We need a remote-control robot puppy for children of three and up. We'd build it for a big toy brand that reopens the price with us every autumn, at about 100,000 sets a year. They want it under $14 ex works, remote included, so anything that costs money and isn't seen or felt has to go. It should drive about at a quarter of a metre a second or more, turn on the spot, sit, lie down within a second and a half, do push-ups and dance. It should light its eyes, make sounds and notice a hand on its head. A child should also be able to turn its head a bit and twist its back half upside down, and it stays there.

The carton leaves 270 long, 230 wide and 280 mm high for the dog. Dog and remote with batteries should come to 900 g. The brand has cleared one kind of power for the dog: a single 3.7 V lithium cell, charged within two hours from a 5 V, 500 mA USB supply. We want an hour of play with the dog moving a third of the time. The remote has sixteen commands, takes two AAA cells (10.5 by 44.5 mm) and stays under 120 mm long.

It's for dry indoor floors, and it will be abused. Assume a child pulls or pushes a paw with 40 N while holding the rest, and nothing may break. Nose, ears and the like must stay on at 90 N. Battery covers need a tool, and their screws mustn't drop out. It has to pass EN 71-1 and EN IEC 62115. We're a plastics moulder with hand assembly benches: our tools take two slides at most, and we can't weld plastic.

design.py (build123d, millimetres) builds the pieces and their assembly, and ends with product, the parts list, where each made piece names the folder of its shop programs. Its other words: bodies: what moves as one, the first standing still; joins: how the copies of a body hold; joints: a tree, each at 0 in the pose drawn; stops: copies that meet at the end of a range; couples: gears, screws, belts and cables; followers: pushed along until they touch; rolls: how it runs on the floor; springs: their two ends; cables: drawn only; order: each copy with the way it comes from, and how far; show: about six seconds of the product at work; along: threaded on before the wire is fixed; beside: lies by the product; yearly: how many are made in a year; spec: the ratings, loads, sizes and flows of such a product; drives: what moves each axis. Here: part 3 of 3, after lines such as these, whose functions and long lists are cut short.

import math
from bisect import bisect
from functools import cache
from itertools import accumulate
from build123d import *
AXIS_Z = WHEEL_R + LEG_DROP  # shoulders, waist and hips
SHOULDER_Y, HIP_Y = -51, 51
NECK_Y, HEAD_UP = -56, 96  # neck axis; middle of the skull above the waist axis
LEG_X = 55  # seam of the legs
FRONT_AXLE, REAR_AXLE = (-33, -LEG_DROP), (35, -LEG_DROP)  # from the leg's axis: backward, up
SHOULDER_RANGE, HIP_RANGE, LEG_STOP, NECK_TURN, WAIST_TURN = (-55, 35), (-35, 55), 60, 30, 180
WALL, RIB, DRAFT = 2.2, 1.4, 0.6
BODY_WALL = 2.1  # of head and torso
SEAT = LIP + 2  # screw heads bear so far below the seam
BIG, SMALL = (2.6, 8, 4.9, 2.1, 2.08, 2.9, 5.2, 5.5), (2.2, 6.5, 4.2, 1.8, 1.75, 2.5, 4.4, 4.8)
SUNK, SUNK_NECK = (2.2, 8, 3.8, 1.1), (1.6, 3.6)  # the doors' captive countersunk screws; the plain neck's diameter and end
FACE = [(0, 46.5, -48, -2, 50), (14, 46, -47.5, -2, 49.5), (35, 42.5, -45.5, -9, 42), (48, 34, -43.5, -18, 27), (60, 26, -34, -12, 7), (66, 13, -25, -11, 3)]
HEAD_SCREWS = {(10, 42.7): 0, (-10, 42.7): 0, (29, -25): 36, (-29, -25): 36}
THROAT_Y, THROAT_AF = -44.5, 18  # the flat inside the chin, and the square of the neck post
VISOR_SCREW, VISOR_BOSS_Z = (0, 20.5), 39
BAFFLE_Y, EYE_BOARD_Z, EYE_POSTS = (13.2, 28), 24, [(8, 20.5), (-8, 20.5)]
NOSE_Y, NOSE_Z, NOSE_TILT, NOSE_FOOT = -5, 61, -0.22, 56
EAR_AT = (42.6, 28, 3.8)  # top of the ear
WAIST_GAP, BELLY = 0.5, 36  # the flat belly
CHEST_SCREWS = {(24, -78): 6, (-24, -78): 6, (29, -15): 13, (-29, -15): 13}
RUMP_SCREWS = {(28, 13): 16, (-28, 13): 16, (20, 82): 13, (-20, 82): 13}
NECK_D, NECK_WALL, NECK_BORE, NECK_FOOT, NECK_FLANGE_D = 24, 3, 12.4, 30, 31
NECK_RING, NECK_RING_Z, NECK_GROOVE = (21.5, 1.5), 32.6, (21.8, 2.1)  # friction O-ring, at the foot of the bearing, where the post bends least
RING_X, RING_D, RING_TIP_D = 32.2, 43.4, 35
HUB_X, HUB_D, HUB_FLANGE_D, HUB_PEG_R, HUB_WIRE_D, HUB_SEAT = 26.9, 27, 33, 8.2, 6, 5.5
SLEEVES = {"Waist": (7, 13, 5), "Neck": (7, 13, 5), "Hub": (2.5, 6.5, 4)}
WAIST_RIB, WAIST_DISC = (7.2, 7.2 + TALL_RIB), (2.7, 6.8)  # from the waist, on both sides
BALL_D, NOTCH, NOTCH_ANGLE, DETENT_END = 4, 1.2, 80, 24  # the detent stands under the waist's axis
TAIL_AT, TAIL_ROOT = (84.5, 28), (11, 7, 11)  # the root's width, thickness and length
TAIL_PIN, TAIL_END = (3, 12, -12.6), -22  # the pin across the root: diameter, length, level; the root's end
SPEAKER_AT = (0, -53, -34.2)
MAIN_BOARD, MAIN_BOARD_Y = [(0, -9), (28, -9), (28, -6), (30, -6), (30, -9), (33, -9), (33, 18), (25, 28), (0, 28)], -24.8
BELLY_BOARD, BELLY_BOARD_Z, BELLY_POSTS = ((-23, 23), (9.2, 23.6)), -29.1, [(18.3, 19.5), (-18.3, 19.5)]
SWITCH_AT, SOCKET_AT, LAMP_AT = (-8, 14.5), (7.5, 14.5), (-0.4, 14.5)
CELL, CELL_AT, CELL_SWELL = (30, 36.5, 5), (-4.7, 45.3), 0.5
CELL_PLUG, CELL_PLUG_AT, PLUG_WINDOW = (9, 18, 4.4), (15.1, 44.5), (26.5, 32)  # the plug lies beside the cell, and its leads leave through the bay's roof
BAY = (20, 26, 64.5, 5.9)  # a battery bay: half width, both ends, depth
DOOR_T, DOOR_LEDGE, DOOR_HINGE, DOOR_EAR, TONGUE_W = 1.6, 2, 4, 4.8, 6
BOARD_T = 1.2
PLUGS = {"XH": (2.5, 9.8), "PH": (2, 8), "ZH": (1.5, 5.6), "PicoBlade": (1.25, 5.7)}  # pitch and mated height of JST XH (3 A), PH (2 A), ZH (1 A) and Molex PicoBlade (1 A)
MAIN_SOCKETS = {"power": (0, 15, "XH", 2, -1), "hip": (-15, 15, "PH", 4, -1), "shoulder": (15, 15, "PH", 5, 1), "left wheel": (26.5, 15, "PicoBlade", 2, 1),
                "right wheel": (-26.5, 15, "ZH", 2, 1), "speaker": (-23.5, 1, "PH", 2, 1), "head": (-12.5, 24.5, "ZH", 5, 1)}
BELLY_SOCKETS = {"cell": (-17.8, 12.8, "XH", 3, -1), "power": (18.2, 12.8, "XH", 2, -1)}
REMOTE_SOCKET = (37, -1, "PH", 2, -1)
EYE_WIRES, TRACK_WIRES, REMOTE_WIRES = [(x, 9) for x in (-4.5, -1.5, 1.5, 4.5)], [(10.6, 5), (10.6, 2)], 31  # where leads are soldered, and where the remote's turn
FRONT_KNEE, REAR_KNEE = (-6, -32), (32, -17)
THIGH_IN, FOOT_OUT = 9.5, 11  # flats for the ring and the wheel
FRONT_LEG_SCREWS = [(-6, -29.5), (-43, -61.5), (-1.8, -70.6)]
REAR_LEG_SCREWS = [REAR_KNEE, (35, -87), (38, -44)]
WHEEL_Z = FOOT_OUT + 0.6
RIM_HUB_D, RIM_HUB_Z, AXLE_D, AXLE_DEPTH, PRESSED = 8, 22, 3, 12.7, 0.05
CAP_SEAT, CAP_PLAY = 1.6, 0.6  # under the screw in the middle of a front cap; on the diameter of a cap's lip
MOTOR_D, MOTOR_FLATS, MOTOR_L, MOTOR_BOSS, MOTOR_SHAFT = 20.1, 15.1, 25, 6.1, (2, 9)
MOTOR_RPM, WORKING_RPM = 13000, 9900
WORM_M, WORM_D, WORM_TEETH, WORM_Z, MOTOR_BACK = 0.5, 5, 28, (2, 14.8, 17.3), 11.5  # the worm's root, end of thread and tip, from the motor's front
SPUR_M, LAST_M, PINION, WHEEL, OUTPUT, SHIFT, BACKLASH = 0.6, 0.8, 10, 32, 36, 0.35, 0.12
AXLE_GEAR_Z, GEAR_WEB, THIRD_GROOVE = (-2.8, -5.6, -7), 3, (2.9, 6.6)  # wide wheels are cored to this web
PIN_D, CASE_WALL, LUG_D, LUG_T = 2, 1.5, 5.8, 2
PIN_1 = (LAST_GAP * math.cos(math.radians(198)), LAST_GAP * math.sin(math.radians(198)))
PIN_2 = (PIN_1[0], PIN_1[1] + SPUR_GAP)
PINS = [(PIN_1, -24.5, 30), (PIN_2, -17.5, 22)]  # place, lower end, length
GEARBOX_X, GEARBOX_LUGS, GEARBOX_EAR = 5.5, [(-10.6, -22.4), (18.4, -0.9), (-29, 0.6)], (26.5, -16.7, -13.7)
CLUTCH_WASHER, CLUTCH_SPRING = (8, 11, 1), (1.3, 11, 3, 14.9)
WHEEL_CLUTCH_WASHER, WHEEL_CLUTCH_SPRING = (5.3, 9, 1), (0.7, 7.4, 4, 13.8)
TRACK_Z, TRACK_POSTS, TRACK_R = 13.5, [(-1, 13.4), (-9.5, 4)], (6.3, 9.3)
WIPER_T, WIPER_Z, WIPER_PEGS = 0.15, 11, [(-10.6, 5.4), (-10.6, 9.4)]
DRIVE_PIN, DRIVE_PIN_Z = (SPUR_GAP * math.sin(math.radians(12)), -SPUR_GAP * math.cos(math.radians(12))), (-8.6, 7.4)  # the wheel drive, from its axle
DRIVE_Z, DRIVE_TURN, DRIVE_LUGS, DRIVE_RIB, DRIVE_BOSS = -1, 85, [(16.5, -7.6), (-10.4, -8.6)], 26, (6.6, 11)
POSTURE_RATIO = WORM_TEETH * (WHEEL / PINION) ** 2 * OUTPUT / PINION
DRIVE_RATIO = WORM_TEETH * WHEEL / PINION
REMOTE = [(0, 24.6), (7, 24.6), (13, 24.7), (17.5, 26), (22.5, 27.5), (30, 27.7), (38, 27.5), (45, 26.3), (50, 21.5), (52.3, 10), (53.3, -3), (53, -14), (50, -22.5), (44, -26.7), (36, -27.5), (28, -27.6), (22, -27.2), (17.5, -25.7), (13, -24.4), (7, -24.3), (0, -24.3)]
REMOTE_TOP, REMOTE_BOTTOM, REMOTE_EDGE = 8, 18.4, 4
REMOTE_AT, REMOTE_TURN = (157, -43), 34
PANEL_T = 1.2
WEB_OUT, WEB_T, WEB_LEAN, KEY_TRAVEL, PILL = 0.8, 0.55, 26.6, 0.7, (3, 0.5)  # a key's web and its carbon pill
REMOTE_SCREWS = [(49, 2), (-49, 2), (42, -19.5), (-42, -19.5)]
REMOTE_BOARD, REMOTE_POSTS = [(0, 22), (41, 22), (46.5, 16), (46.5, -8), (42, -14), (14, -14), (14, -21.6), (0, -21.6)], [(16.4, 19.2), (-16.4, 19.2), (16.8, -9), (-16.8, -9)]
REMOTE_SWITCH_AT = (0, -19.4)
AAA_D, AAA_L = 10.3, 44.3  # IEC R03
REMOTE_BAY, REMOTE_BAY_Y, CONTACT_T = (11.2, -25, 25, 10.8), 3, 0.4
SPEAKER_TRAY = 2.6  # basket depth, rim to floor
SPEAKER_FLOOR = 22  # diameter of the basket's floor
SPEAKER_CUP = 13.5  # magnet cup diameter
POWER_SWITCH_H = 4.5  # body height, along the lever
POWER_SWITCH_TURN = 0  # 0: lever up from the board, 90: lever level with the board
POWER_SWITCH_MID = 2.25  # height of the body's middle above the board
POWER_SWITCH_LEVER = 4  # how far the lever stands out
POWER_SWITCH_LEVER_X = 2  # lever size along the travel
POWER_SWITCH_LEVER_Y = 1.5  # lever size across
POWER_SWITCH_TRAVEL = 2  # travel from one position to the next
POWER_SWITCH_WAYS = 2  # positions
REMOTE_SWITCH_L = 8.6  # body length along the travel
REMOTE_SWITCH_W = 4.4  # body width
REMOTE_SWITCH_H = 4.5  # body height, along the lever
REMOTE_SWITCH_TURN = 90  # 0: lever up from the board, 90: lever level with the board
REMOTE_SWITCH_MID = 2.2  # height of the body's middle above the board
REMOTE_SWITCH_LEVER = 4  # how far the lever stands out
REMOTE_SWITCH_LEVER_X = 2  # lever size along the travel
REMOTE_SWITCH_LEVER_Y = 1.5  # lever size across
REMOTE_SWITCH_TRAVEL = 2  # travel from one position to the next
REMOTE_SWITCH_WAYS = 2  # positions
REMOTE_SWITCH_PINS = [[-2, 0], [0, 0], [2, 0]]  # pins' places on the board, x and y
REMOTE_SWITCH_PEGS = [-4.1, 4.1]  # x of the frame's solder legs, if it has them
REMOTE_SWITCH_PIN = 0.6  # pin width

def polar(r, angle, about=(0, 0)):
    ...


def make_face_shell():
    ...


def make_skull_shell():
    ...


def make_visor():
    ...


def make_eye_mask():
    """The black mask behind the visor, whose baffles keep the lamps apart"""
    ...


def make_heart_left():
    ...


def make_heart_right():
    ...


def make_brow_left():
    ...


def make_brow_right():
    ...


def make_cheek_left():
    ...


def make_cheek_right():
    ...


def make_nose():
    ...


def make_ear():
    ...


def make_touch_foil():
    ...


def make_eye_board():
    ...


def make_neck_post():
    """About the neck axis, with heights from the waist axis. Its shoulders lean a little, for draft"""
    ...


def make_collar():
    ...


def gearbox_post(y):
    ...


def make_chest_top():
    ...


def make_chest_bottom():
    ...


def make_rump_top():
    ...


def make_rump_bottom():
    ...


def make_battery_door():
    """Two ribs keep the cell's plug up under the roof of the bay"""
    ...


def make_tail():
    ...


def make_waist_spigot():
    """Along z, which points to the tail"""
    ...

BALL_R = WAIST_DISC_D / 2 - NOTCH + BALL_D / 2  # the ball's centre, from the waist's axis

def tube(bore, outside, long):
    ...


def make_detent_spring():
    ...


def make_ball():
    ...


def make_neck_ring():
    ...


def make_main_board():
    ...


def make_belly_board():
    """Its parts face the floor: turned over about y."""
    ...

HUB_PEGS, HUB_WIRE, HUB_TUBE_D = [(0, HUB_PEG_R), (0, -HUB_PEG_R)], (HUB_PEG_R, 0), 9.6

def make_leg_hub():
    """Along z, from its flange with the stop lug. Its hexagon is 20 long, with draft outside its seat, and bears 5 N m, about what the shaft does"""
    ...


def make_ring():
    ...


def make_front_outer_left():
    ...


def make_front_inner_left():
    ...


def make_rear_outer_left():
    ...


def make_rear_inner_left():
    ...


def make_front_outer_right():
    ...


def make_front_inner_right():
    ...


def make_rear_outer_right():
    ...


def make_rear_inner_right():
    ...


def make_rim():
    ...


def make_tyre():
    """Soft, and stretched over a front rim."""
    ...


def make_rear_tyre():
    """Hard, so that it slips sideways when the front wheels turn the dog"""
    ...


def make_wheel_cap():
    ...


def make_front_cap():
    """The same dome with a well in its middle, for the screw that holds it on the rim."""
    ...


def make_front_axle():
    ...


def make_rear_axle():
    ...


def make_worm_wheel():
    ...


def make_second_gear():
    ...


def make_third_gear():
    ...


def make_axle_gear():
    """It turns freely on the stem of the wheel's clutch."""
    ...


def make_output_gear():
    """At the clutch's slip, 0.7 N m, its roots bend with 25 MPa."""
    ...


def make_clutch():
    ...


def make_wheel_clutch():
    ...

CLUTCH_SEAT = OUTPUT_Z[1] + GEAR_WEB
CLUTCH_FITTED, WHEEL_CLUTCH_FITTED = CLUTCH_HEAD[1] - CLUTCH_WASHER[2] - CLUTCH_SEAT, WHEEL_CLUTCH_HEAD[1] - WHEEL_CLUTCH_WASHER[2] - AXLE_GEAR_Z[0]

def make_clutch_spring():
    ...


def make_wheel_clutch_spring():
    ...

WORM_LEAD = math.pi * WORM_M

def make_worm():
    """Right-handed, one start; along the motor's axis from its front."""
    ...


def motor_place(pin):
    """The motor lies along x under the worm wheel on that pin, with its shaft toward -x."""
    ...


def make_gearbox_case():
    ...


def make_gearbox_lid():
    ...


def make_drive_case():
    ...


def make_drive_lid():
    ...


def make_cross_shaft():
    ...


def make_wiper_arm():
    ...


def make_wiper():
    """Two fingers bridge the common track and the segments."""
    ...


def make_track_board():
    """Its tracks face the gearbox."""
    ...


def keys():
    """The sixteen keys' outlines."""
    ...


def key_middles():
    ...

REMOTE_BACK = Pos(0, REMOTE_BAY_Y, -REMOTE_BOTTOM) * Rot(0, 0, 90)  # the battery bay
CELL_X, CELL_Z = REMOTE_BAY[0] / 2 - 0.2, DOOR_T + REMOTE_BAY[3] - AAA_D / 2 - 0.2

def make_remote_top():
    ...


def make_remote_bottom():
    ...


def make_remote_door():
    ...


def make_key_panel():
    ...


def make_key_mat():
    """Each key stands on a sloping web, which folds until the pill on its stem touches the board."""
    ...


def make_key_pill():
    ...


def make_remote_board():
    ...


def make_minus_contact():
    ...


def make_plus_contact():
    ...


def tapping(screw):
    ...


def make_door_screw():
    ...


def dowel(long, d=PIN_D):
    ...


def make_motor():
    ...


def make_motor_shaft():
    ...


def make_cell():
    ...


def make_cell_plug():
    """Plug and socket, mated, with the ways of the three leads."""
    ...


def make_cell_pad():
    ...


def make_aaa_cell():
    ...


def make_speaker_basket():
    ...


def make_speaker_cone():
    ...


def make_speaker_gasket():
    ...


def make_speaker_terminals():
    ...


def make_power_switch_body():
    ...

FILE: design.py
def make_power_switch_lever():
    with BuildPart() as lever:  # drawn at the -x end of its travel
        with Locations(Location((-POWER_SWITCH_TRAVEL * (POWER_SWITCH_WAYS - 1) / 2, 0, POWER_SWITCH_MID), (POWER_SWITCH_TURN, 0, 0))):
            with Locations((0, 0, POWER_SWITCH_H / 2 - 0.95)):
                Box(POWER_SWITCH_LEVER_X, POWER_SWITCH_LEVER_Y, POWER_SWITCH_LEVER + 0.95, align=(Align.CENTER, Align.CENTER, Align.MIN))
    return lever.part


def make_remote_switch_body():
    run = REMOTE_SWITCH_TRAVEL * (REMOTE_SWITCH_WAYS - 1)
    with BuildPart() as body:
        with Locations(Location((0, 0, REMOTE_SWITCH_MID), (REMOTE_SWITCH_TURN, 0, 0))):
            Box(REMOTE_SWITCH_L - 0.4, REMOTE_SWITCH_W - 0.4, REMOTE_SWITCH_H)  # base
            with Locations((0, 0, 0.4)):
                Box(REMOTE_SWITCH_L, REMOTE_SWITCH_W, REMOTE_SWITCH_H - 0.8)  # steel frame folded round it
            with Locations((0, 0, REMOTE_SWITCH_H / 2)):
                Box(REMOTE_SWITCH_LEVER_X + run + 0.2, REMOTE_SWITCH_LEVER_Y + 0.2, 2, mode=Mode.SUBTRACT)
        with Locations(*[(x, y, -1.2) for x, y in REMOTE_SWITCH_PINS]):
            Box(REMOTE_SWITCH_PIN, 0.4, 4)
        for x in REMOTE_SWITCH_PEGS:
            with Locations((x, 0, -1)):
                Box(0.3, 1.1, 4)
    return body.part


def make_remote_switch_lever():
    with BuildPart() as lever:  # drawn at the -x end of its travel
        with Locations(Location((-REMOTE_SWITCH_TRAVEL * (REMOTE_SWITCH_WAYS - 1) / 2, 0, REMOTE_SWITCH_MID), (REMOTE_SWITCH_TURN, 0, 0))):
            with Locations((0, 0, REMOTE_SWITCH_H / 2 - 0.95)):
                Box(REMOTE_SWITCH_LEVER_X, REMOTE_SWITCH_LEVER_Y, REMOTE_SWITCH_LEVER + 0.95, align=(Align.CENTER, Align.CENTER, Align.MIN))
    return lever.part


# ================================================================ where the pieces lie
SIDES, ENDS = (1, -1), (SHOULDER_Y, HIP_Y)  # left, right; front, rear
TORSO = Pos(0, 0, AXIS_Z)
HEAD = Pos(0, NECK_Y, AXIS_Z + HEAD_UP) * Rot(90, 0, 0)
BELLY_SIDE = TORSO * Pos(0, 0, BELLY_BOARD_Z) * Rot(0, 180, 0)  # the belly board's face
HANDSET = Pos(*REMOTE_AT, -min(y for _, y in REMOTE) + 0.02) * Rot(0, 0, REMOTE_TURN) * Rot(90, 0, 0)
FLIP = Rot(180, 0, 0)
SPEAKER = TORSO * Pos(SPEAKER_AT) * FLIP
MAIN = TORSO * Pos(0, MAIN_BOARD_Y) * Rot(90, 0, 0)  # the main board's parts face forward
DETENT = TORSO * Pos(0, -sum(WAIST_DISC) / 2) * FLIP  # its z runs down from the waist's axis


def across(x, y, z=AXIS_Z):
    """A frame whose z runs along the product's x."""
    return Pos(x, y, z) * Plane.YZ.location


def on_leg(hand, y, at, z):
    """A place on a left or right leg, with its z pointing outward."""
    return across(hand * (LEG_X + z), y + at[0], AXIS_Z + at[1]) * Rot(90 - 90 * hand, 0, 0)


def meshed(a, b, turn, count, mate):
    """The turn of the gear at b that meshes with the turned one at a."""
    line = math.degrees(math.atan2(b[1] - a[1], b[0] - a[0]))
    return line + 180 - 180 / mate - (turn - line) * count / mate


def worm_place(pin, turn):
    """The worm is turned until its groove takes the nearest tooth of the wheel."""
    pitch = 360 / WORM_TEETH
    off = math.radians((turn + 90 + pitch / 2) % pitch - pitch / 2) * WORM_M * WORM_TEETH / 2
    return motor_place(pin) * Rot(0, 0, -360 * (MOTOR_BACK - off) / WORM_LEAD)


GEARBOXES = [across(GEARBOX_X, y) for y in ENDS]
DRIVES = [across(hand * (LEG_X + DRIVE_Z), SHOULDER_Y) * Pos(*FRONT_AXLE) * Rot(0, 0, DRIVE_TURN) for hand in SIDES]
THIRD_TURN = meshed((0, 0), PIN_1, 0, OUTPUT, PINION)
SECOND_TURN = meshed(PIN_1, PIN_2, THIRD_TURN, WHEEL, PINION)
WORM_TURNS = [meshed(PIN_2, PIN_1, SECOND_TURN, WHEEL, PINION), meshed((0, 0), DRIVE_PIN, 0, WHEEL, PINION)]
TRAINS = [*((box, PIN_1, WORM_TURNS[0]) for box in GEARBOXES), *((box, DRIVE_PIN, WORM_TURNS[1]) for box in DRIVES)]
LEGS = [(hand, y) for y in ENDS for hand in SIDES]  # front left, front right, rear left, rear right
AXLES = {SHOULDER_Y: FRONT_AXLE, HIP_Y: REAR_AXLE}
WHEELS = [on_leg(hand, y, AXLES[y], WHEEL_Z) for hand, y in LEGS]
CELL_BED = TORSO * Pos(*CELL_AT, DOOR_T + CELL_SWELL - BELLY)
CELL_PLUG_Z = DOOR_T + BAY[3] - CELL_PLUG[2] / 2 - 0.05 - BELLY
TAIL_PLACE = TORSO * Pos(0, *TAIL_AT) * Rot(0, 0, 180) * Rot(90, 0, 0)
CELL_ENDS = [REMOTE_BACK * Pos(s * CELL_X, 0, CELL_Z) * Rot(0, 0, 90 - 90 * s) for s in SIDES]  # each cell's plus points along y

if __name__ == "__main__":
    screw, small_screw, ear, ring, hub, rim = tapping(BIG), tapping(SMALL), make_ear(), make_ring(), make_leg_hub(), make_rim()
    motor, motor_shaft, worm, worm_wheel = make_motor(), make_motor_shaft(), make_worm(), make_worm_wheel()

    def each(places, piece):
        return [place * piece for place in places]

    assembly = Compound(children=[
        TORSO * make_chest_bottom(),  # Chest bottom-1
        TORSO * make_chest_top(),  # Chest top-1
        TORSO * make_rump_bottom(),  # Rump bottom-1
        TORSO * make_rump_top(),  # Rump top-1
        *each([TORSO * Pos(*at, rise - SEAT) * FLIP for at, rise in (CHEST_SCREWS | RUMP_SCREWS).items()], screw),  # Torso screw
        TORSO * make_collar(),  # Collar-1
        TORSO * Pos(0, NECK_Y) * make_neck_post(),  # Neck post-1
        TORSO * Pos(0, NECK_Y, NECK_RING_Z) * make_neck_ring(),  # Neck friction ring-1
        TORSO * Rot(-90, 0, 0) * Rot(0, 0, 90) * make_waist_spigot(),  # Waist spigot-1
        TORSO * Pos(0, WAIST_RIB[1]) * Rot(90, 0, 0) * tube(*SLEEVES["Waist"]),  # Waist sleeve-1
        TORSO * Pos(0, NECK_Y, HEAD_UP + THROAT_Y + 3) * FLIP * tube(*SLEEVES["Neck"]),  # Neck sleeve-1
        DETENT * Pos(0, 0, BALL_R) * make_ball(),  # Detent ball-1
        DETENT * Pos(0, 0, BALL_R + 1.4) * make_detent_spring(),  # Detent spring-1
        TAIL_PLACE * make_tail(),  # Tail-1
        TAIL_PLACE * Pos(0, TAIL_PIN[2], -TAIL_PIN[1] / 2) * dowel(TAIL_PIN[1], TAIL_PIN[0]),  # Tail pin-1
        SPEAKER * make_speaker_basket(),  # Speaker basket-1
        SPEAKER * make_speaker_cone(),  # Speaker cone-1
        SPEAKER * make_speaker_gasket(),  # Speaker gasket-1
        SPEAKER * make_speaker_terminals(),  # Speaker terminals-1
        MAIN * make_main_board(),  # Main board-1
        BELLY_SIDE * Pos(0, 0, -BOARD_T) * make_belly_board(),  # Belly board-1
        *each([TORSO * Pos(*at, BELLY_BOARD_Z + BOARD_T) for at in BELLY_POSTS], small_screw),  # Belly board screw
        BELLY_SIDE * Pos(-SWITCH_AT[0], SWITCH_AT[1]) * make_power_switch_body(),  # Power switch-1
        BELLY_SIDE * Pos(-SWITCH_AT[0], SWITCH_AT[1]) * make_power_switch_lever(),  # Power switch lever-1
        CELL_BED * make_cell(),  # Lithium cell-1
        CELL_BED * Pos(0, 0, CELL[2]) * make_cell_pad(),  # Cell pad-1
        TORSO * Pos(*CELL_PLUG_AT, CELL_PLUG_Z) * make_cell_plug(),  # Cell plug-1
        TORSO * Pos(0, 0, -BELLY) * make_battery_door(),  # Battery door-1
        *each([place * Pos(0, bay[2] + DOOR_EAR) * FLIP for place, bay in ((TORSO * Pos(0, 0, -BELLY), BAY), (HANDSET * REMOTE_BACK, REMOTE_BAY))], make_door_screw()),  # Door screw

        HEAD * make_face_shell(),  # Face shell-1
        HEAD * make_skull_shell(),  # Skull shell-1
        *each([HEAD * Pos(*at, rise - SEAT) * FLIP for at, rise in HEAD_SCREWS.items()], screw),  # Head screw
        HEAD * make_visor(),  # Visor-1
        HEAD * make_eye_mask(),  # Eye mask-1
        HEAD * make_heart_left(),  # Heart left-1
        HEAD * make_heart_right(),  # Heart right-1
        HEAD * make_brow_left(),  # Brow left-1
        HEAD * make_brow_right(),  # Brow right-1
        HEAD * make_cheek_left(),  # Cheek left-1
        HEAD * make_cheek_right(),  # Cheek right-1
        HEAD * Pos(*VISOR_SCREW, VISOR_BOSS_Z - 1.6) * FLIP * small_screw,  # Visor screw-1
        HEAD * Pos(0, 0, EYE_BOARD_Z - BOARD_T) * make_eye_board(),  # Eye board-1
        *each([HEAD * Pos(*at, EYE_BOARD_Z - BOARD_T) * FLIP for at in EYE_POSTS], small_screw),  # Eye board screw
        HEAD * Pos(0, NOSE_Y, NOSE_Z) * make_nose(),  # Nose-1
        HEAD * Pos(0, NOSE_Y, NOSE_FOOT - 2) * FLIP * screw,  # Nose screw-1
        HEAD * make_touch_foil(),  # Touch foil-1
        *each([HEAD * Pos(s * EAR_AT[0], *EAR_AT[1:]) * Rot(0, 90 * s, 0) for s in SIDES], ear),  # Ear

        *each(GEARBOXES, make_gearbox_case()),  # Gearbox case
        *each(GEARBOXES, make_gearbox_lid()),  # Gearbox lid
        *each([box * Pos(*at, LUG_T) for box in GEARBOXES for at in GEARBOX_LUGS], small_screw),  # Gearbox screw
        *each([TORSO * Pos(*gearbox_post(y), GEARBOX_EAR[2]) for y in ENDS], screw),  # Mount screw
        *each([box * motor_place(pin) for box, pin, _ in TRAINS], motor),  # Motor
        *each([box * motor_place(pin) for box, pin, _ in TRAINS], motor_shaft),  # Motor shaft
        *each([box * worm_place(pin, turn) for box, pin, turn in TRAINS], worm),  # Worm
        *each([box * Pos(pin) * Rot(0, 0, turn) for box, pin, turn in TRAINS], worm_wheel),  # Worm wheel
        *each([box * Pos(PIN_2) * Rot(0, 0, SECOND_TURN) for box in GEARBOXES], make_second_gear()),  # Second gear
        *each([box * Pos(PIN_1) * Rot(0, 0, THIRD_TURN) for box in GEARBOXES], make_third_gear()),  # Third gear
        *each([box * Pos(*PIN_1, PINS[0][1]) for box in GEARBOXES], dowel(PINS[0][2])),  # Long pin
        *each([box * Pos(*PIN_2, PINS[1][1]) for box in GEARBOXES], dowel(PINS[1][2])),  # Short pin
        *each(GEARBOXES, make_output_gear()),  # Output gear
        *each(GEARBOXES, make_clutch()),  # Clutch
        *each([box * Pos(0, 0, CLUTCH_SEAT) for box in GEARBOXES], make_clutch_spring()),  # Clutch spring
        *each([box * Pos(0, 0, CLUTCH_SEAT + CLUTCH_FITTED) for box in GEARBOXES], tube(*CLUTCH_WASHER)),  # Clutch washer
        *each([across(0, y) for y in ENDS], make_cross_shaft()),  # Cross shaft
        *each([box * Pos(0, 0, TRACK_Z + BOARD_T) * Rot(0, 180, 0) for box in GEARBOXES], make_track_board()),  # Track board
        *each([box * Pos(*at, TRACK_Z + BOARD_T) for box in GEARBOXES for at in TRACK_POSTS], small_screw),  # Track board screw
        *each(GEARBOXES, make_wiper_arm()),  # Wiper arm
        *each([box * Pos(0, 0, WIPER_Z) * Rot(0, 0, 180) for box in GEARBOXES], make_wiper()),  # Wiper

        *each([on_leg(hand, y, (0, 0), HUB_X - LEG_X) for hand, y in LEGS], hub),  # Leg hub
        *each([on_leg(hand, SHOULDER_Y, HUB_WIRE, -THIGH_IN - WALL - 0.1) * FLIP for hand in SIDES], tube(*SLEEVES["Hub"])),  # Hub sleeve
        *each([on_leg(hand, y, (0, 0), RING_X - LEG_X) for hand, y in LEGS], ring),  # Ring
        *each([on_leg(hand, y, at, WALL - THIGH_IN) for hand, y in LEGS for at in HUB_PEGS], screw),  # Hub screw
        across(LEG_X, SHOULDER_Y) * make_front_outer_left(),  # Front outer left-1
        across(LEG_X, SHOULDER_Y) * make_front_inner_left(),  # Front inner left-1

        across(-LEG_X, SHOULDER_Y) * make_front_outer_right(),  # Front outer right-1
        across(-LEG_X, SHOULDER_Y) * make_front_inner_right(),  # Front inner right-1
        across(LEG_X, HIP_Y) * make_rear_outer_left(),  # Rear outer left-1
        across(LEG_X, HIP_Y) * make_rear_inner_left(),  # Rear inner left-1
        across(-LEG_X, HIP_Y) * make_rear_outer_right(),  # Rear outer right-1
        across(-LEG_X, HIP_Y) * make_rear_inner_right(),  # Rear inner right-1
        *each([on_leg(hand, y, at, -SEAT) * FLIP for hand, y in LEGS for at in (FRONT_LEG_SCREWS if y < 0 else REAR_LEG_SCREWS)], screw),  # Leg screw
        *each(DRIVES, make_drive_case()),  # Drive case
        *each(DRIVES, make_drive_lid()),  # Drive lid
        *each([box * Pos(*at, LUG_T) for box in DRIVES for at in DRIVE_LUGS], small_screw),  # Drive screw
        *each([box * Pos(*DRIVE_PIN, DRIVE_PIN_Z[0]) for box in DRIVES], dowel(DRIVE_PIN_Z[1] - DRIVE_PIN_Z[0])),  # Drive pin
        *each(DRIVES, make_axle_gear()),  # Axle gear
        *each(DRIVES, make_wheel_clutch()),  # Wheel clutch
        *each([box * Pos(0, 0, AXLE_GEAR_Z[0]) for box in DRIVES], make_wheel_clutch_spring()),  # Wheel clutch spring
        *each([box * Pos(0, 0, AXLE_GEAR_Z[0] + WHEEL_CLUTCH_FITTED) for box in DRIVES], tube(*WHEEL_CLUTCH_WASHER)),  # Wheel clutch washer
        *each([on_leg(hand, SHOULDER_Y, FRONT_AXLE, 0) for hand in SIDES], make_front_axle()),  # Front axle
        *each([on_leg(hand, HIP_Y, REAR_AXLE, 0) for hand in SIDES], make_rear_axle()),  # Rear axle
        *each(WHEELS, rim),  # Rim
        *each(WHEELS[:2], make_tyre()),  # Tyre
        *each(WHEELS[2:], make_rear_tyre()),  # Rear tyre
        *each(WHEELS[:2], make_front_cap()),  # Front cap
        *each([wheel * Pos(0, 0, RIM_HUB_Z + 0.05 + CAP_SEAT) for wheel in WHEELS[:2]], small_screw),  # Cap screw
        *each(WHEELS[2:], make_wheel_cap()),  # Wheel cap

        HANDSET * make_remote_top(),  # Remote top-1
        HANDSET * make_remote_bottom(),  # Remote bottom-1
        *each([HANDSET * Pos(*at, -SEAT) * FLIP for at in REMOTE_SCREWS], small_screw),  # Remote screw
        HANDSET * Pos(0, 0, REMOTE_TOP - PANEL_T) * make_key_panel(),  # Key panel-1
        HANDSET * make_key_mat(),  # Key mat-1
        *each([HANDSET * Pos(*at, KEY_TRAVEL) for at in key_middles()], make_key_pill()),  # Key pill
        HANDSET * Pos(0, 0, -BOARD_T) * make_remote_board(),  # Remote board-1
        *each([HANDSET * Pos(*at, -BOARD_T) * FLIP for at in REMOTE_POSTS], small_screw),  # Remote board screw
        HANDSET * Pos(REMOTE_SWITCH_AT) * make_remote_switch_body(),  # Remote switch-1
        HANDSET * Pos(REMOTE_SWITCH_AT) * make_remote_switch_lever(),  # Remote switch lever-1
        HANDSET * REMOTE_BACK * make_remote_door(),  # Remote door-1
        *each([HANDSET * place * Pos(0, REMOTE_BAY[1]) for place in CELL_ENDS], make_minus_contact()),  # Minus contact
        *each([HANDSET * place * Pos(0, REMOTE_BAY[2]) * Rot(0, 0, 180) for place in CELL_ENDS], make_plus_contact()),  # Plus contact
        *each([HANDSET * place * Pos(0, REMOTE_BAY[2] - CONTACT_T - 0.6 - AAA_L) * Rot(-90, 0, 0) for place in CELL_ENDS], make_aaa_cell()),  # AAA cell
    ])


# ================================================================ product
def named(piece, *numbers):
    return [f"{piece}-{k}" for k in numbers]


def first(*pieces):
    return [f"{piece}-1" for piece in pieces]


def nth(k, *pieces):
    return [f"{piece}-{k}" for piece in pieces]


def run(piece, k, count):
    """The k-th set of count copies."""
    return named(piece, *range(count * (k - 1) + 1, count * k + 1))


def spot(place, *point):
    return [round(v, 3) for v in (place * Pos(*point)).position]


def way(place, *direction):
    return [round(v, 5) for v in (place * Pos(*direction)).position - place.position]


def put(copies, direction=None, travel=40, **more):
    step = {"put": [copies] if isinstance(copies, str) else copies, **more}
    return {**step, "from": list(direction), "travel": travel} if direction else step


def made(material, finish, *names, **more):
    return {name: {"folder": name.lower().replace(" ", "_"), "material": material, "finish": finish, **more} for name in names}


def bought(what, *names, **more):
    return {name: {"bought": what, **more} for name in names}


WHITE, BLUE, POM = "#f4f4f2 plastic", "#8dbde0 plastic", "acetal (POM)"
LEG_NAMES = [(f"{end} outer {hand}-1", f"{end} inner {hand}-1") for end in ("Front", "Rear") for hand in ("left", "right")]
WHEEL_NAMES = [f"{end} {hand} wheel" for end in ("front", "rear") for hand in ("left", "right")]
TYRES, PILLS = run("Tyre", 1, 2) + run("Rear tyre", 1, 2), run("Key pill", 1, len(keys()))
CAPS, WHEEL_CLUTCH = run("Front cap", 1, 2) + run("Wheel cap", 1, 2), ("Wheel clutch", "Wheel clutch spring", "Wheel clutch washer")
LENSES = [f"{name} {hand}" for name in ("Heart", "Brow", "Cheek") for hand in ("left", "right")]
MOTOR, LOUDSPEAKER = f"small brushed DC motor 130, 3.7 V, {MOTOR_RPM} rpm, with knurled shaft, suppressor and thermal cut-out", "small loudspeaker 28 x 5, 8 ohm, 0.5 W"
X, Y, Z = (1, 0, 0), (0, 1, 0), (0, 0, 1)
LESS_X, LESS_Y, LESS_Z = (-1, 0, 0), (0, -1, 0), (0, 0, -1)
TRAIN_NAMES = [("shoulder", "chest"), ("hip", "rump"), (WHEEL_NAMES[0], "front legs"), (WHEEL_NAMES[1], "front legs")]  # what each motor drives, and what carries it


def posture_parts(k):
    return nth(k, "Gearbox case", "Gearbox lid", "Motor", "Long pin", "Short pin", "Track board", "Mount screw") + run("Gearbox screw", k, 3) + run("Track board screw", k, 2)


def leg_pair(k):
    legs = [c for n in (2 * k - 1, 2 * k) for c in (*LEG_NAMES[n - 1], *nth(n, "Leg hub", "Ring"), *run("Hub screw", n, 2), *run("Leg screw", n, 3))]
    # Gear and legs are one body while the clutch is engaged; its slip under a child's hand is no joint
    return legs + nth(k, "Cross shaft", "Clutch", "Clutch spring", "Clutch washer", "Output gear", "Wiper arm", "Wiper")


def hinge(name, on, moves, place, at=(0, 0, 0), **more):
    return {"name": name, "type": "hinge", "on": on, "moves": moves, "at": spot(place, *at), "axis": way(place, *Z), **more}


bodies = {
    "chest": [],  # it also takes the remote, which stands by itself on the floor
    "head": first("Face shell", "Skull shell", "Visor", "Eye mask", *LENSES, "Visor screw", "Eye board", "Nose", "Nose screw", "Touch foil", "Neck post", "Neck friction ring", "Neck sleeve") + run("Head screw", 1, 4) + run("Eye board screw", 1, 2) + run("Ear", 1, 2),
    "rump": first("Rump bottom", "Rump top", "Waist spigot", "Waist sleeve", "Tail", "Tail pin", "Belly board", "Power switch", "Lithium cell", "Cell pad", "Cell plug", "Battery door", "Door screw") + run("Torso screw", 2, 4) + run("Belly board screw", 1, 2) + posture_parts(2),
    "front legs": leg_pair(1) + [c for k in (1, 2) for c in (*nth(k, "Drive case", "Drive lid", "Drive pin", "Hub sleeve"), f"Motor-{k + 2}", *run("Drive screw", k, 2))],
    "rear legs": leg_pair(2),
    **{WHEEL_NAMES[k - 1]: nth(k, "Rim", "Tyre", "Front cap", "Cap screw", "Front axle", "Axle gear", *WHEEL_CLUTCH) for k in (1, 2)},  # one body while the clutch is engaged
    **{WHEEL_NAMES[k + 1]: nth(k + 2, "Rim") + nth(k, "Rear tyre", "Wheel cap", "Rear axle") for k in (1, 2)},
    "detent ball": first("Detent ball"), "power lever": first("Power switch lever"), "remote lever": first("Remote switch lever"),
}
joints = [
    hinge("neck", "chest", "head", TORSO, (0, NECK_Y, NECK_RING_Z), range=[-NECK_TURN, NECK_TURN], holds_by=first("Neck friction ring", "Chest top")),
    hinge("waist", "chest", "rump", TORSO * Rot(90, 0, 0), (0, 0, 4), range=[0, WAIST_TURN], holds_by=first("Detent ball", "Waist spigot"), lifted=True),
    hinge("shoulder", "chest", "front legs", across(0, SHOULDER_Y), range=list(SHOULDER_RANGE)),  # the controller's ranges; a forced leg stops at LEG_STOP or KNEE_STOP
    hinge("hip", "rump", "rear legs", across(0, HIP_Y), range=list(HIP_RANGE)),
    *(hinge(name, "front legs" if y < 0 else "rear legs", name, across(hand * LEG_X, y), (*AXLES[y], 0)) for name, (hand, y) in zip(WHEEL_NAMES, LEGS)),
    {"name": "detent", "type": "slide", "on": "chest", "moves": "detent ball", "at": spot(DETENT, 0, 0, BALL_R), "axis": LESS_Z, "range": [0, NOTCH + 0.3]},
    {"name": "power", "type": "slide", "on": "rump", "moves": "power lever", "at": spot(TORSO, *SWITCH_AT, -BELLY), "axis": LESS_X, "range": [0, 2]},
    {"name": "remote power", "type": "slide", "on": "chest", "moves": "remote lever", "at": spot(HANDSET, *REMOTE_SWITCH_AT, REMOTE_SWITCH_MID), "axis": way(HANDSET, *X), "range": [0, 2]},  # on the remote
]
couples = []
for k, ((name, carrier), (box, pin, _)) in enumerate(zip(TRAIN_NAMES, TRAINS), 1):
    stages = [("third gear", PIN_1, f"Third gear-{k}", -OUTPUT / PINION), ("second gear", PIN_2, f"Second gear-{k}", -WHEEL / PINION)] if k < 3 else []
    leader, mate = name, f"Output gear-{k}" if k < 3 else f"Axle gear-{k - 2}"
    for stage, at, copy, ratio in [*stages, ("worm wheel", pin, f"Worm wheel-{k}", -WHEEL / PINION)]:
        bodies[f"{name} {stage}"] = [copy]
        joints.append(hinge(f"{name} {stage}", carrier, f"{name} {stage}", box, (*at, -6)))
        couples.append({"follows": f"{name} {stage}", "drive": leader, "ratio": ratio, "between": [copy, mate]})
        leader, mate = f"{name} {stage}", copy
    bodies[f"{name} rotor"] = nth(k, "Motor shaft", "Worm")
    joints.append(hinge(f"{name} rotor", carrier, f"{name} rotor", box * motor_place(pin)))
    couples.append({"follows": f"{name} rotor", "drive": leader, "ratio": WORM_TEETH, "between": [f"Worm-{k}", mate]})


def motor_steps(k):
    box, pin, _ = TRAINS[k - 1]
    return {"group": f"motor {k}", "steps": [put(nth(k, "Motor", "Motor shaft")), put(f"Worm-{k}", way(box * motor_place(pin), *Z), 15)]}


def gearbox_steps(k):
    inner = [put(f"{piece}-{k}", X) for piece in ("Long pin", "Short pin", "Third gear", "Second gear", "Worm wheel")]
    return [motor_steps(k), {"group": f"wiper {k}", "steps": [put(f"Wiper-{k}"), put(f"Wiper arm-{k}", LESS_X, 20)]},
            {"group": f"clutch {k}", "steps": [put(f"Clutch-{k}"), *(put(f"{piece}-{k}", X, 25) for piece in ("Output gear", "Clutch spring", "Clutch washer"))]},
            {"group": f"gearbox {k}", "steps": [put(f"Gearbox case-{k}"), put(f"@clutch {k}", X), *inner, put(f"@motor {k}", X), put(f"Gearbox lid-{k}", X), put(run("Gearbox screw", k, 3), X), put(f"@wiper {k}", X),
                                                put(f"Track board-{k}", X), put(run("Track board screw", k, 2), X), put(f"Cross shaft-{k}", X, 90)]}]


def leg_steps(k):
    (outer, inner), (out, back) = LEG_NAMES[k - 1], (X, LESS_X) if k % 2 else (LESS_X, X)
    wheel = [put(f"Rim-{k}"), put(TYRES[k - 1], out), put(CAPS[k - 1], out), *([put(f"Cap screw-{k}", out, 25)] if k < 3 else [])]
    steps = [{"group": f"wheel {k}", "steps": wheel}, {"group": f"inner half {k}", "steps": [put(f"Leg hub-{k}"), put(f"Ring-{k}", out), put(inner, out), put(run("Hub screw", k, 2), out)]}]
    close = [put(f"@inner half {k}", back), put(run("Leg screw", k, 3), back)]
    if k > 2:
        return [*steps, {"group": f"leg {k}", "steps": [put(outer), put(f"Rear axle-{k - 2}", back), put(f"@wheel {k}", out), *close]}]
    inside = f"Drive pin-{k}", f"Worm wheel-{k + 2}", f"@motor {k + 2}", f"@axle {k}", f"Drive case-{k}"
    drive = [put(f"Drive lid-{k}"), *(put(part, LESS_X) for part in inside), put(run("Drive screw", k, 2), X)]
    axle = [put(f"Wheel clutch-{k}"), *(put(part, X, 25) for part in nth(k, "Axle gear", *WHEEL_CLUTCH[1:])), put(f"Front axle-{k}", LESS_X)]
    # The motor's plug goes through the hub as the leg is closed, and the sleeve follows its leads.
    return [*steps, motor_steps(k + 2), {"group": f"axle {k}", "steps": axle}, {"group": f"drive {k}", "steps": drive},
            {"group": f"leg {k}", "steps": [put(outer), put(f"@drive {k}", back), put(f"@wheel {k}", out), *close, put(f"Hub sleeve-{k}", back, 22)]}]


def door_step(copy, place, bay):
    return put(copy, way(place, 0, 1, -0.6), 30, turn={"at": spot(place, 0, bay[1] - DOOR_HINGE, 0), "axis": way(place, *X), "angle": -25})


FACE_WAY, BACK_WAY = way(HANDSET, *Z), way(HANDSET, *LESS_Z)
order = [
    *(step for k in (1, 2) for step in (*gearbox_steps(k), *leg_steps(2 * k - 1), *leg_steps(2 * k),
                                        {"group": f"leg pair {k}", "steps": [put(f"@gearbox {k}"), put(f"@leg {2 * k - 1}", X), put(f"@leg {2 * k}", LESS_X)]})),
    {"group": "eyes", "steps": [put("Eye mask-1"), put(first(*LENSES), Y)]},
    {"group": "face", "steps": [put("Face shell-1"), put("Touch foil-1", (0, 1, -1), 60), put("Nose-1", LESS_Y), put("Nose screw-1", Y, 70), put("Visor-1", LESS_Y), put("@eyes", Y, 70), put("Visor screw-1", Y, 60),
                                put("Eye board-1", Y), put(run("Eye board screw", 1, 2), Y), put(run("Ear", 1, 2), Y, 50)]},
    {"group": "neck", "steps": [put("Neck post-1"), put("Neck friction ring-1", in_place="opened")]},
    # The head's plug drops through the neck post before the sleeve is clipped round its leads.
    {"group": "shoulders", "steps": [put("Chest top-1"), put("@neck", LESS_Z, 60), put("Collar-1", Z), put("@face", LESS_Y, 60), put("Neck sleeve-1", path=[[0, 0, 7], [0, 40, 0]]),
                                     put("Skull shell-1", Y, 60), put(run("Head screw", 1, 4), Y, 80)]},
    {"group": "breast", "steps": [put("Chest bottom-1"), put(first("Speaker basket", "Speaker cone", "Speaker gasket", "Speaker terminals"), Z)]},
    {"group": "switch board", "steps": [put("Belly board-1"), put(first("Power switch", "Power switch lever"), LESS_Z, 10)]},
    {"group": "belly", "steps": [put("Rump bottom-1"), put("@switch board", Z), put(run("Belly board screw", 1, 2), Z)]},
    {"group": "hind", "steps": [put("@leg pair 2"), put("@belly", LESS_Z, 110), put("Mount screw-2", Z, 50)]},
    # The plugs of hip and supply go through the spigot, one after the other, before its sleeve does.
    {"group": "waist", "steps": [put("Waist spigot-1"), put("Waist sleeve-1", Y, 10)]},
    {"group": "back", "steps": [put("Rump top-1"), put("Tail-1", Z, 30), put("Tail pin-1", LESS_Y, 15)]},
    put("@leg pair 1"), put("@breast", path=[[0, 0, -16], [0, 16, -7], [0, 8, -7], [0, 110, 0]]), put("Mount screw-1", Z, 50), put("@hind", Y, 60),
    # Spring and ball drop slack into their pocket, and the torso's screws draw the spigot down on them. All plugs go into the main board while it stands open, the head's last.
    put("Detent spring-1", Z), put("Detent ball-1", Z), put("@waist", Z), put("Main board-1", Z, 50), put("@back", Z, 60), put("@shoulders", Z, 60), put(named("Torso screw", *range(1, 9)), LESS_Z, 60),
    put("Cell pad-1", LESS_Z, 20), put("Lithium cell-1", LESS_Z, 20), put("Cell plug-1", LESS_Z, 20), door_step("Battery door-1", TORSO * Pos(0, 0, -BELLY), BAY), put("Door screw-1", LESS_Z, 20),
    {"group": "remote board", "steps": [put("Remote board-1"), put(first("Remote switch", "Remote switch lever"), FACE_WAY, 10)]},
    {"group": "remote back", "steps": [put("Remote bottom-1"), put(run("Minus contact", 1, 2) + run("Plus contact", 1, 2), BACK_WAY, 20)]},
    {"group": "keys", "steps": [put("Key mat-1"), put(PILLS, BACK_WAY, 5)]},
    {"group": "remote", "steps": [put("Remote top-1"), put("Key panel-1", FACE_WAY, 10), put("@keys", BACK_WAY, 20), put("@remote board", BACK_WAY, 20), put(run("Remote board screw", 1, 4), BACK_WAY, 20),
                                  put("@remote back", BACK_WAY, 20), put(run("Remote screw", 1, 4), BACK_WAY, 30), put(run("AAA cell", 1, 2), BACK_WAY, 20),
                                  door_step("Remote door-1", HANDSET * REMOTE_BACK, REMOTE_BAY), put("Door screw-2", BACK_WAY, 20)]},
    put("@remote", Z, 60),
]


# ---------------------------------------------------------------- wiring
WIRE_D, POWER_D, WIRE_BEND = 0.8, 1.3, 4  # 30 and 24 AWG


def lead(colour, *legs, d=WIRE_D):
    """A wire from corner to corner. A leg is a body, a frame and its corners; from one leg to the next the wire hangs free."""
    through = []
    for body, place, corners in legs:
        points = [Vector(spot(place, *p)) for p in corners]
        ways = [(b - a).normalized() for a, b in zip(points, points[1:])]
        cuts = [0, *(WIRE_BEND * math.tan(math.radians(a.get_angle(b)) / 2) for a, b in zip(ways, ways[1:])), 0]
        for a, b, along, first_cut, last_cut in zip(points, points[1:], ways, cuts, cuts[1:]):
            share = min(1, (b - a).length / (first_cut + last_cut + 0.2))
            ends = [a + along * first_cut * share, b - along * last_cut * share]
            through += [[body, [round(v, 2) for v in p], [round(v, 3) for v in along]] for p in ends[:1 + ((ends[1] - ends[0]).length > 0.5)]]
    return {"d": d, "finish": f"{colour} plastic", "through": through}


def pins(socket):
    x, y, series, count, _ = socket
    return [(x + PLUGS[series][0] * (k - (count - 1) / 2), y) for k in range(count)]


def into(name, pin):
    """Straight into a socket of the main board."""
    (x, z), (*_, series, _, side) = pins(MAIN_SOCKETS[name])[pin], MAIN_SOCKETS[name]
    face = MAIN_BOARD_Y - BOARD_T * (side > 0)
    return [(x, face - side * (PLUGS[series][1] + 3.2), z), (x, face, z)]


def abreast(corners, by):
    """The corners of a level way, moved to its left."""
    ways = [(Vector(b) - Vector(a)).normalized().cross(Vector(LESS_Z)) for a, b in zip(corners, corners[1:])]
    return [tuple(Vector(p) + (a + b) * by / (1 + a.dot(b))) for p, a, b in zip(corners, [ways[0], *ways], [*ways, ways[-1]])]


def through_waist(name, pin, colour, rump, d=WIRE_D):
    """Six leads lie side by side in the spigot, and twist there."""
    x, z = polar(2.7, {"hip": (210, 270, 330, 30), "power": (150, 90)}[name][pin])
    plug = into(name, pin)
    chest = [(x, -WAIST_RIB[1] + 1, z), (x, plug[0][1], z), *plug]
    return lead(colour, ("rump", TORSO, [*rump, (x, 14, z), (x, WAIST_RIB[1] - 1, z)]), ("chest", TORSO, chest), d=d)


def tag(k, pin):
    """The tip of a motor's terminal, from the waist."""
    box, at, _ = TRAINS[k - 1]
    return spot(TORSO.inverse() * box * motor_place(at), (2 * pin - 1) * MOTOR_D * 0.33, 0, -MOTOR_L - 2.4)


def track_hole(y, pin):
    return GEARBOX_X + TRACK_Z + BOARD_T, y + TRACK_WIRES[pin][0], TRACK_WIRES[pin][1]


# Rails. Cell: 3.7 V, 500 mAh, 3 A peak, through 3 A plugs, a resettable fuse and the switched transistor of the belly board, which also charges it from USB 5 V at 0.4 A.
#   It feeds the four H-bridges, the amplifier and the eyes. Each bridge chops at 0.2 V across its sense resistors: at 0.83 A alone, and at 0.66 A when both motors of its chip pull that much.
#   All four at their limits, with 0.26 A for sound, eyes and logic, take 2.9 A; all four stalled take 1.9 A. 3.0 V, 250 mA from the main board's regulator: controller, receiver, touch sensor.
# Shoulder motor and left wheel: U11. Hip motor and right wheel: U12. Track boards: two analogue inputs. Speaker: U5. Foil: U7. Eyes: Q1 to Q3. No plug fits another's socket.
# The remote's stop key switches the bridges off, and so does a leg that reaches no new segment of its track in 2 s; the slide switch cuts their supply. The remote runs on 3 V from its two cells.
# The slit sleeves hold the leads at the joints. The head's lead and the remote's lie in loops, long enough to plug them in with the shells apart.
cables = []
for pin, colour in enumerate(("red", "black")):
    side, signal = 1 - 2 * pin, ("yellow", "black")[pin]
    for k, hand, name in ((3, 1, "left wheel"), (4, -1, "right wheel")):
        (x, y, z), hub, level, plug = tag(k, pin), SHOULDER_Y + HUB_WIRE[0], -0.55 * side, into(name, pin)
        leg = [(x, y, z), (x, y + 0.5, FRONT_KNEE[1] + 8), (x, hub, -10), (x, hub, level), (hand * (HUB_X + 10), hub, level)]
        lane, high = hand * (HUB_X - 2.2), 25 + side / 2
        cables.append(lead(colour, ("front legs", TORSO, leg), ("chest", TORSO, [(lane, hub - side / 2, 9), (lane, hub - side / 2, high), (*plug[0][:2], high), *plug])))
    (x, y, z), plug = tag(1, pin), into("shoulder", pin)
    lane = 12.5 if z > GEARBOX_EAR[2] else 18
    cables.append(lead(colour, ("chest", TORSO, [(x, y, z), (lane, y, z), (lane, y, -1), (*plug[0][:2], 9), *plug])))
    (x, y, z), plug = track_hole(SHOULDER_Y, pin), into("shoulder", 4 - pin)
    cables.append(lead(signal, ("chest", TORSO, [(x, y, z), (x + 2.4 + pin, y, z), (x + 2.4 + pin, y, 14 + pin), *plug])))
    x, y, z = tag(2, pin)
    cables.append(through_waist("hip", pin, colour, [(x, y, z), (18, y, z), (18, y - 12, -21.5 - side), (22, 44, -21.5 - side), (22, 32, -21.5 - side), (16, 14, -4 - side)]))
    x, y, z = track_hole(HIP_Y, pin)
    cables.append(through_waist("hip", 3 - pin, signal, [(x, y, z), (24.5, y, z), (24.5, y - 8, 8 + side), (24.5, 26, 8 + side), (14, 14, 4 + side)]))
    (x, y), top = pins(BELLY_SOCKETS["power"])[pin], BELLY_BOARD_Z + BOARD_T
    cables.append(through_waist("power", pin, colour, [(-x, y, top), (-x, y, top + PLUGS["XH"][1] + 8), (-12, 14, 2 - side)], POWER_D))
    (x, y, z), plug = spot(TORSO.inverse() * SPEAKER, side * SPEAKER_CUP * 0.1, -(SPEAKER_FLOOR + SPEAKER_CUP) / 4, -SPEAKER_TRAY - 1.7), into("speaker", pin)
    cables.append(lead(colour, ("chest", TORSO, [(x, y + side * 0.5, z), (plug[0][0], y + side * 0.5, z), (*plug[0][:2], -12), *plug])))
    (x, y), cell, deep = pins(REMOTE_SOCKET)[pin], REMOTE_BAY_Y - side * CELL_X, -13.5 - side / 2
    loop = [(u, v, deep) for u, v in ((REMOTE_WIRES, cell), (REMOTE_WIRES, REMOTE_BAY_Y + 16 * side), (REMOTE_WIRES + 11, REMOTE_BAY_Y + 16 * side), (REMOTE_WIRES + 11, y - 8 * side), (x, y - 8 * side), (x, y))]
    cables.append(lead(colour, ("chest", HANDSET, [(REMOTE_BAY[2], cell, -BOARD_T - 2.6), (REMOTE_WIRES, cell, -BOARD_T - 2.6), *loop, (x, y, -BOARD_T)])))
link = [(x, REMOTE_BAY_Y + s * CELL_X, -BOARD_T - 2.6) for x, s in ((REMOTE_BAY[1], 1), (-REMOTE_WIRES, 1), (-REMOTE_WIRES, -1), (REMOTE_BAY[1], -1))]
cables.append(lead("blue", ("chest", HANDSET, link)))
for k, ((x, y), colour) in enumerate(zip(pins(BELLY_SOCKETS["cell"]), ("red", "black", "white"))):
    lane, start, rise, top = CELL_PLUG_AT[0] + PLUGS["XH"][0] * (1 - k), CELL_AT[1] + CELL[1] / 2 - 1.3 - 1.6 * k, sum(PLUG_WINDOW) / 2, BELLY_BOARD_Z + BOARD_T
    corners = [(CELL_AT[0] + CELL[0] / 2, start, CELL_PLUG_Z), (lane, start, CELL_PLUG_Z), (lane, rise, CELL_PLUG_Z), (lane, rise, -19), (-x, y, top + PLUGS["XH"][1] + 8), (-x, y, top)]
    cables.append(lead(colour, ("rump", TORSO, corners), d=POWER_D if k < 2 else WIRE_D))
for k, colour in enumerate(("red", "orange", "blue", "green", "white")):
    (x, level), plug = MAIN_SOCKETS["head"][:2], into("head", k)
    loop = abreast([(x, y, level) for x, y in ((x, MAIN_BOARD_Y), (x, -40), (-20, -48), (-20, -70), (19, -70), (19, NECK_Y), (0, NECK_Y))], 0.9 * (k - 2))
    u, w = polar((SLEEVES["Neck"][0] - WIRE_D) / 2, (270, 330, 180, 30, 90)[k])
    end = [(u, EYE_WIRES[k][1], w), (*EYE_WIRES[k], 12), (*EYE_WIRES[k], EYE_BOARD_Z - BOARD_T)] if k < 4 else [(u, 20, w), (0, 35, 5), (0, FACE[0][4] - BODY_WALL - 0.4, 5)]
    cables.append(lead(colour, ("chest", TORSO, [*plug[::-1], *loop[2:], (*loop[-1][:2], NECK_FOOT)]), ("head", HEAD, [(u, THROAT_Y - 3, w), *end])))

# A motor gives 0.9 mN m at WORKING_RPM and 0.58 A, and 1.4 at its bridge's limit. The worm passes 45% of it and each spur stage 95%.
# The clutches slip above these peaks: the legs' at 0.6 to 0.7 N m, the wheels' at 0.07 to 0.09.
product = {
    "name": "Remote-control robot puppy",
    "yearly": 100000,
    "pieces": {
        **made("ABS", WHITE, "Face shell", "Skull shell", "Chest top", "Chest bottom", "Rump top", "Rump bottom", "Battery door", "Neck post", "Rim", "Front cap", "Wheel cap", "Remote top", "Remote bottom", "Remote door",
               *(name[:-2] for leg in LEG_NAMES for name in leg)),
        **made("ABS", BLUE, "Nose", "Ring", "Rear tyre"),
        **made("ABS", "#5f9db8 paint", "Collar"),
        **made("ABS", "#b4b6b6 plastic", "Key panel"),
        **made("ABS", "#0c0c0e plastic", "Eye mask"),
        **made("PA6", "#e6dfc8 plastic", "Gearbox case", "Gearbox lid", "Drive case", "Drive lid"),
        **made("PC", "#303036 clear", "Visor"),
        **made("PS", "#ff9d1e plastic", *LENSES[:2]),  # the lenses are translucent, in these colours
        **made("PS", "#3f62d8 plastic", *LENSES[2:]),
        **made("TPE", BLUE, "Ear", "Tail", "Tyre"),
        **made("silicone", "#161616 rubber", "Key mat"),
        **made(POM, "white plastic", "Leg hub", "Waist spigot", "Worm wheel", "Third gear"),
        **made(POM, "white plastic", "Clutch", "Wheel clutch", set=True),
        **made(POM, "black plastic", "Wiper arm", set=True),
        **made("PA6", "#d8cfae plastic", "Worm", "Second gear", "Output gear", "Axle gear"),
        **made("free-cutting steel 11SMnPb30", "steel", "Cross shaft"),
        **made("cold-heading steel 23MnB4, quenched and tempered to 8.8", "steel", "Front axle", "Rear axle"),
        **made("phosphor bronze", "phosphor bronze", "Wiper", flexible=True),
        **made("spring steel", "steel", "Detent spring", "Clutch spring", "Wheel clutch spring"),
        **made("FR4", "green", "Main board", "Belly board", "Eye board", "Track board", "Remote board"),
        **bought(f"TAPPING {BIG[0]}x{BIG[1]}", "Torso screw", "Head screw", "Nose screw", "Mount screw", "Hub screw", "Leg screw"),
        **bought(f"TAPPING {SMALL[0]}x{SMALL[1]}", "Cap screw", "Belly board screw", "Visor screw", "Eye board screw", "Gearbox screw", "Track board screw", "Drive screw", "Remote screw", "Remote board screw"),
        **bought(f"ISO2338 2x{PINS[0][2]}", "Long pin"), **bought(f"ISO2338 2x{PINS[1][2]}", "Short pin"), **bought("ISO2338 2x16", "Drive pin"), **bought("ISO2338 %gx%g" % TAIL_PIN[:2], "Tail pin"),
        **bought("captive countersunk tapping screw ST%g x %g with reduced neck" % SUNK[:2], "Door screw", material="steel", finish="zinc steel", grams=0.15,
                 threads=[{"male": True, "d": SUNK[0], "pitch": -0.8, "from": [0, 0, -SUNK_NECK[1]], "to": [0, 0, -SUNK[1]]}]),
        **bought("shim ring %g x %g x %g, steel" % CLUTCH_WASHER, "Clutch washer", material="steel", finish="steel", grams=0.3),
        **bought("washer ISO 7092 M5, %g x %g x %g, steel" % WHEEL_CLUTCH_WASHER, "Wheel clutch washer", material="steel", finish="steel", grams=0.3),
        **bought("keyed wire-to-wire connector, 3 ways, 2.5 mm pitch, 3 A, with latch", "Cell plug", material="nylon", finish="white plastic", grams=0.7),
        **bought("conductive carbon rubber pill %g x %g" % PILL, "Key pill", material="conductive silicone rubber", finish="black rubber", grams=0.005),
        **bought(f"BALL {BALL_D}", "Detent ball"), **bought("ORING %gx%g" % NECK_RING, "Neck friction ring"), **bought("CELL AAA", "AAA cell"),
        **bought(MOTOR, "Motor", material="steel", finish="zinc steel", grams=16.6), **bought(MOTOR, "Motor shaft", material="steel", finish="steel", grams=0.27),
        **bought(LOUDSPEAKER, "Speaker basket", material="zinc steel", finish="zinc steel", grams=5.2), **bought(LOUDSPEAKER, "Speaker cone", material="paper or polyester film", finish="black", grams=0.16, flexible=True),
        **bought(LOUDSPEAKER, "Speaker gasket", material="grey board", finish="grey", grams=0.08), **bought(LOUDSPEAKER, "Speaker terminals", material="epoxy board with solder pads", finish="green", grams=0.03),
        **bought("lithium polymer pouch cell 503035, 3.7 V, 500 mAh, 3 A peak, with protection board, thermistor and plug", "Lithium cell", material="foil pouch, lithium polymer", finish="silver foil", grams=11),
        **{f"{name} sleeve": {"bought": "cable sleeve of silicone tube %g x %g, %g long, slit along one side" % size, "material": "silicone rubber", "finish": "black rubber"} for name, size in SLEEVES.items()},
        **bought("double-sided foam tape 24 x 26.5 x 0.4", "Cell pad", material="foam", finish="black foam", grams=0.1),
        **bought("self-adhesive copper foil tape, 12 wide", "Touch foil", material="copper", finish="copper", grams=0.3, flexible=True),
        **bought("slide switch SPDT, 8.6 x 4.4, 2 mm travel, lever 4", "Power switch", material="zinc steel", finish="zinc steel", grams=0.37),
        **bought("slide switch SPDT, 8.6 x 4.4, 2 mm travel, lever 4", "Power switch lever", material="pom", finish="black plastic", grams=0.04),
        **bought("slide switch SPDT, 8.6 x 4.4, 2 mm travel, lever 4, right angle", "Remote switch", material="zinc steel", finish="zinc steel", grams=0.37),
        **bought("slide switch SPDT, 8.6 x 4.4, 2 mm travel, lever 4, right angle", "Remote switch lever", material="pom", finish="black plastic", grams=0.04),
        **bought("AAA battery contact plate with coil spring 8 high and barbed solder tab", "Minus contact", material="spring steel", finish="nickel", grams=0.4, flexible=True),
        **bought("AAA battery contact plate with button and barbed solder tab", "Plus contact", material="spring steel", finish="nickel", grams=0.3, flexible=True),
    },
    "bodies": bodies,
    "joins": [
        *([*nth(k, "Worm", "Motor shaft"), "press"] for k in range(1, 5)),
        *([*nth(k, a, b), "press"] for k in (1, 2) for a, b in (("Hub sleeve", "Leg hub"), ("Wheel clutch", "Front axle"), ("Rim", "Front axle"))),
        *([f"Rim-{k + 2}", f"Rear axle-{k}", "press"] for k in (1, 2)),
        *([f"Wheel cap-{k}", f"Rim-{k + 2}", "glue"] for k in (1, 2)),
        *([tyre, f"Rim-{k}", "press" if k < 3 else "glue"] for k, tyre in enumerate(TYRES, 1)),
        *([*nth(k, a, b), "stake"] for k in (1, 2) for a, b in (("Wiper arm", "Wiper"), ("Clutch", "Clutch washer"), ("Wheel clutch", "Wheel clutch washer"))),
        *([pill, "Key mat-1", "glue"] for pill in PILLS),  # they are laid in the mould, and bond as the mat cures
        *([*first(name, "Eye mask"), "glue"] for name in LENSES),
        *([*first(a, b), "glue"] for a, b in (("Touch foil", "Face shell"), ("Speaker gasket", "Chest bottom"), ("Cell pad", "Rump bottom"), ("Lithium cell", "Cell pad"), ("Key panel", "Remote top"))),  # foil and pad stick by their own adhesive, and peel off
        [*first("Waist sleeve", "Waist spigot"), "press"], [*first("Neck sleeve", "Neck post"), "press"], [*first("Tail pin", "Tail"), "press"],
        *([copy, "Remote bottom-1", "snap"] for copy in run("Minus contact", 1, 2) + run("Plus contact", 1, 2)),
        [*first("Tail", "Rump top"), "snap"], [*first("Power switch", "Belly board"), "solder"], [*first("Remote switch", "Remote board"), "solder"],
    ],
    "joints": joints,
    "stops": [*({"joint": "neck", "at": s * NECK_TURN, "between": first("Neck post", "Chest top")} for s in SIDES),
              *({"joint": "waist", "at": at, "between": first("Waist spigot", "Chest bottom")} for at in (0, WAIST_TURN))],
    "couples": couples,
    "cables": cables,
    "followers": [{"joint": "detent", "between": first("Detent ball", "Waist spigot"), "toward": -1}],
    "springs": [{"copy": "Detent spring-1", "from": ["chest", spot(DETENT, 0, 0, DETENT_END - 0.05)], "to": ["detent ball", spot(DETENT, 0, 0, BALL_R + 1.4)]}],
    "drives": [*({"joint": TRAIN_NAMES[k - 1][0], "by": nth(k, "Motor", "Motor shaft"), "rated": 0.36, "peak": 0.55, "speed": round(6 * WORKING_RPM / POSTURE_RATIO)} for k in (1, 2)),
               *({"joint": TRAIN_NAMES[k - 1][0], "by": nth(k, "Motor", "Motor shaft"), "rated": 0.034, "peak": 0.053, "speed": round(6 * WORKING_RPM / DRIVE_RATIO)} for k in (3, 4))],
    "rolls": {"along": LESS_Y, "wheels": [list(pair) for pair in zip(WHEEL_NAMES, TYRES)]},
    "beside": first("Remote top", "Remote bottom"),
    "order": order,
    "show": [{"move": {"roll": 90}, "seconds": 1.2}, {"light": True, "seconds": 0.4}, {"move": {"shoulder": -45, "hip": 45}, "seconds": 1.2}, {"move": {"shoulder": 0, "hip": 0}, "seconds": 1},
             {"move": {"hip": 55, "neck": 25}, "seconds": 1}, {"move": {"hip": 0, "neck": 0}, "seconds": 0.8}, {"move": {"roll": 0}, "seconds": 1}],
    "spec": {"grams": 900, "volts": 3.7, "run_hours": 1},
}
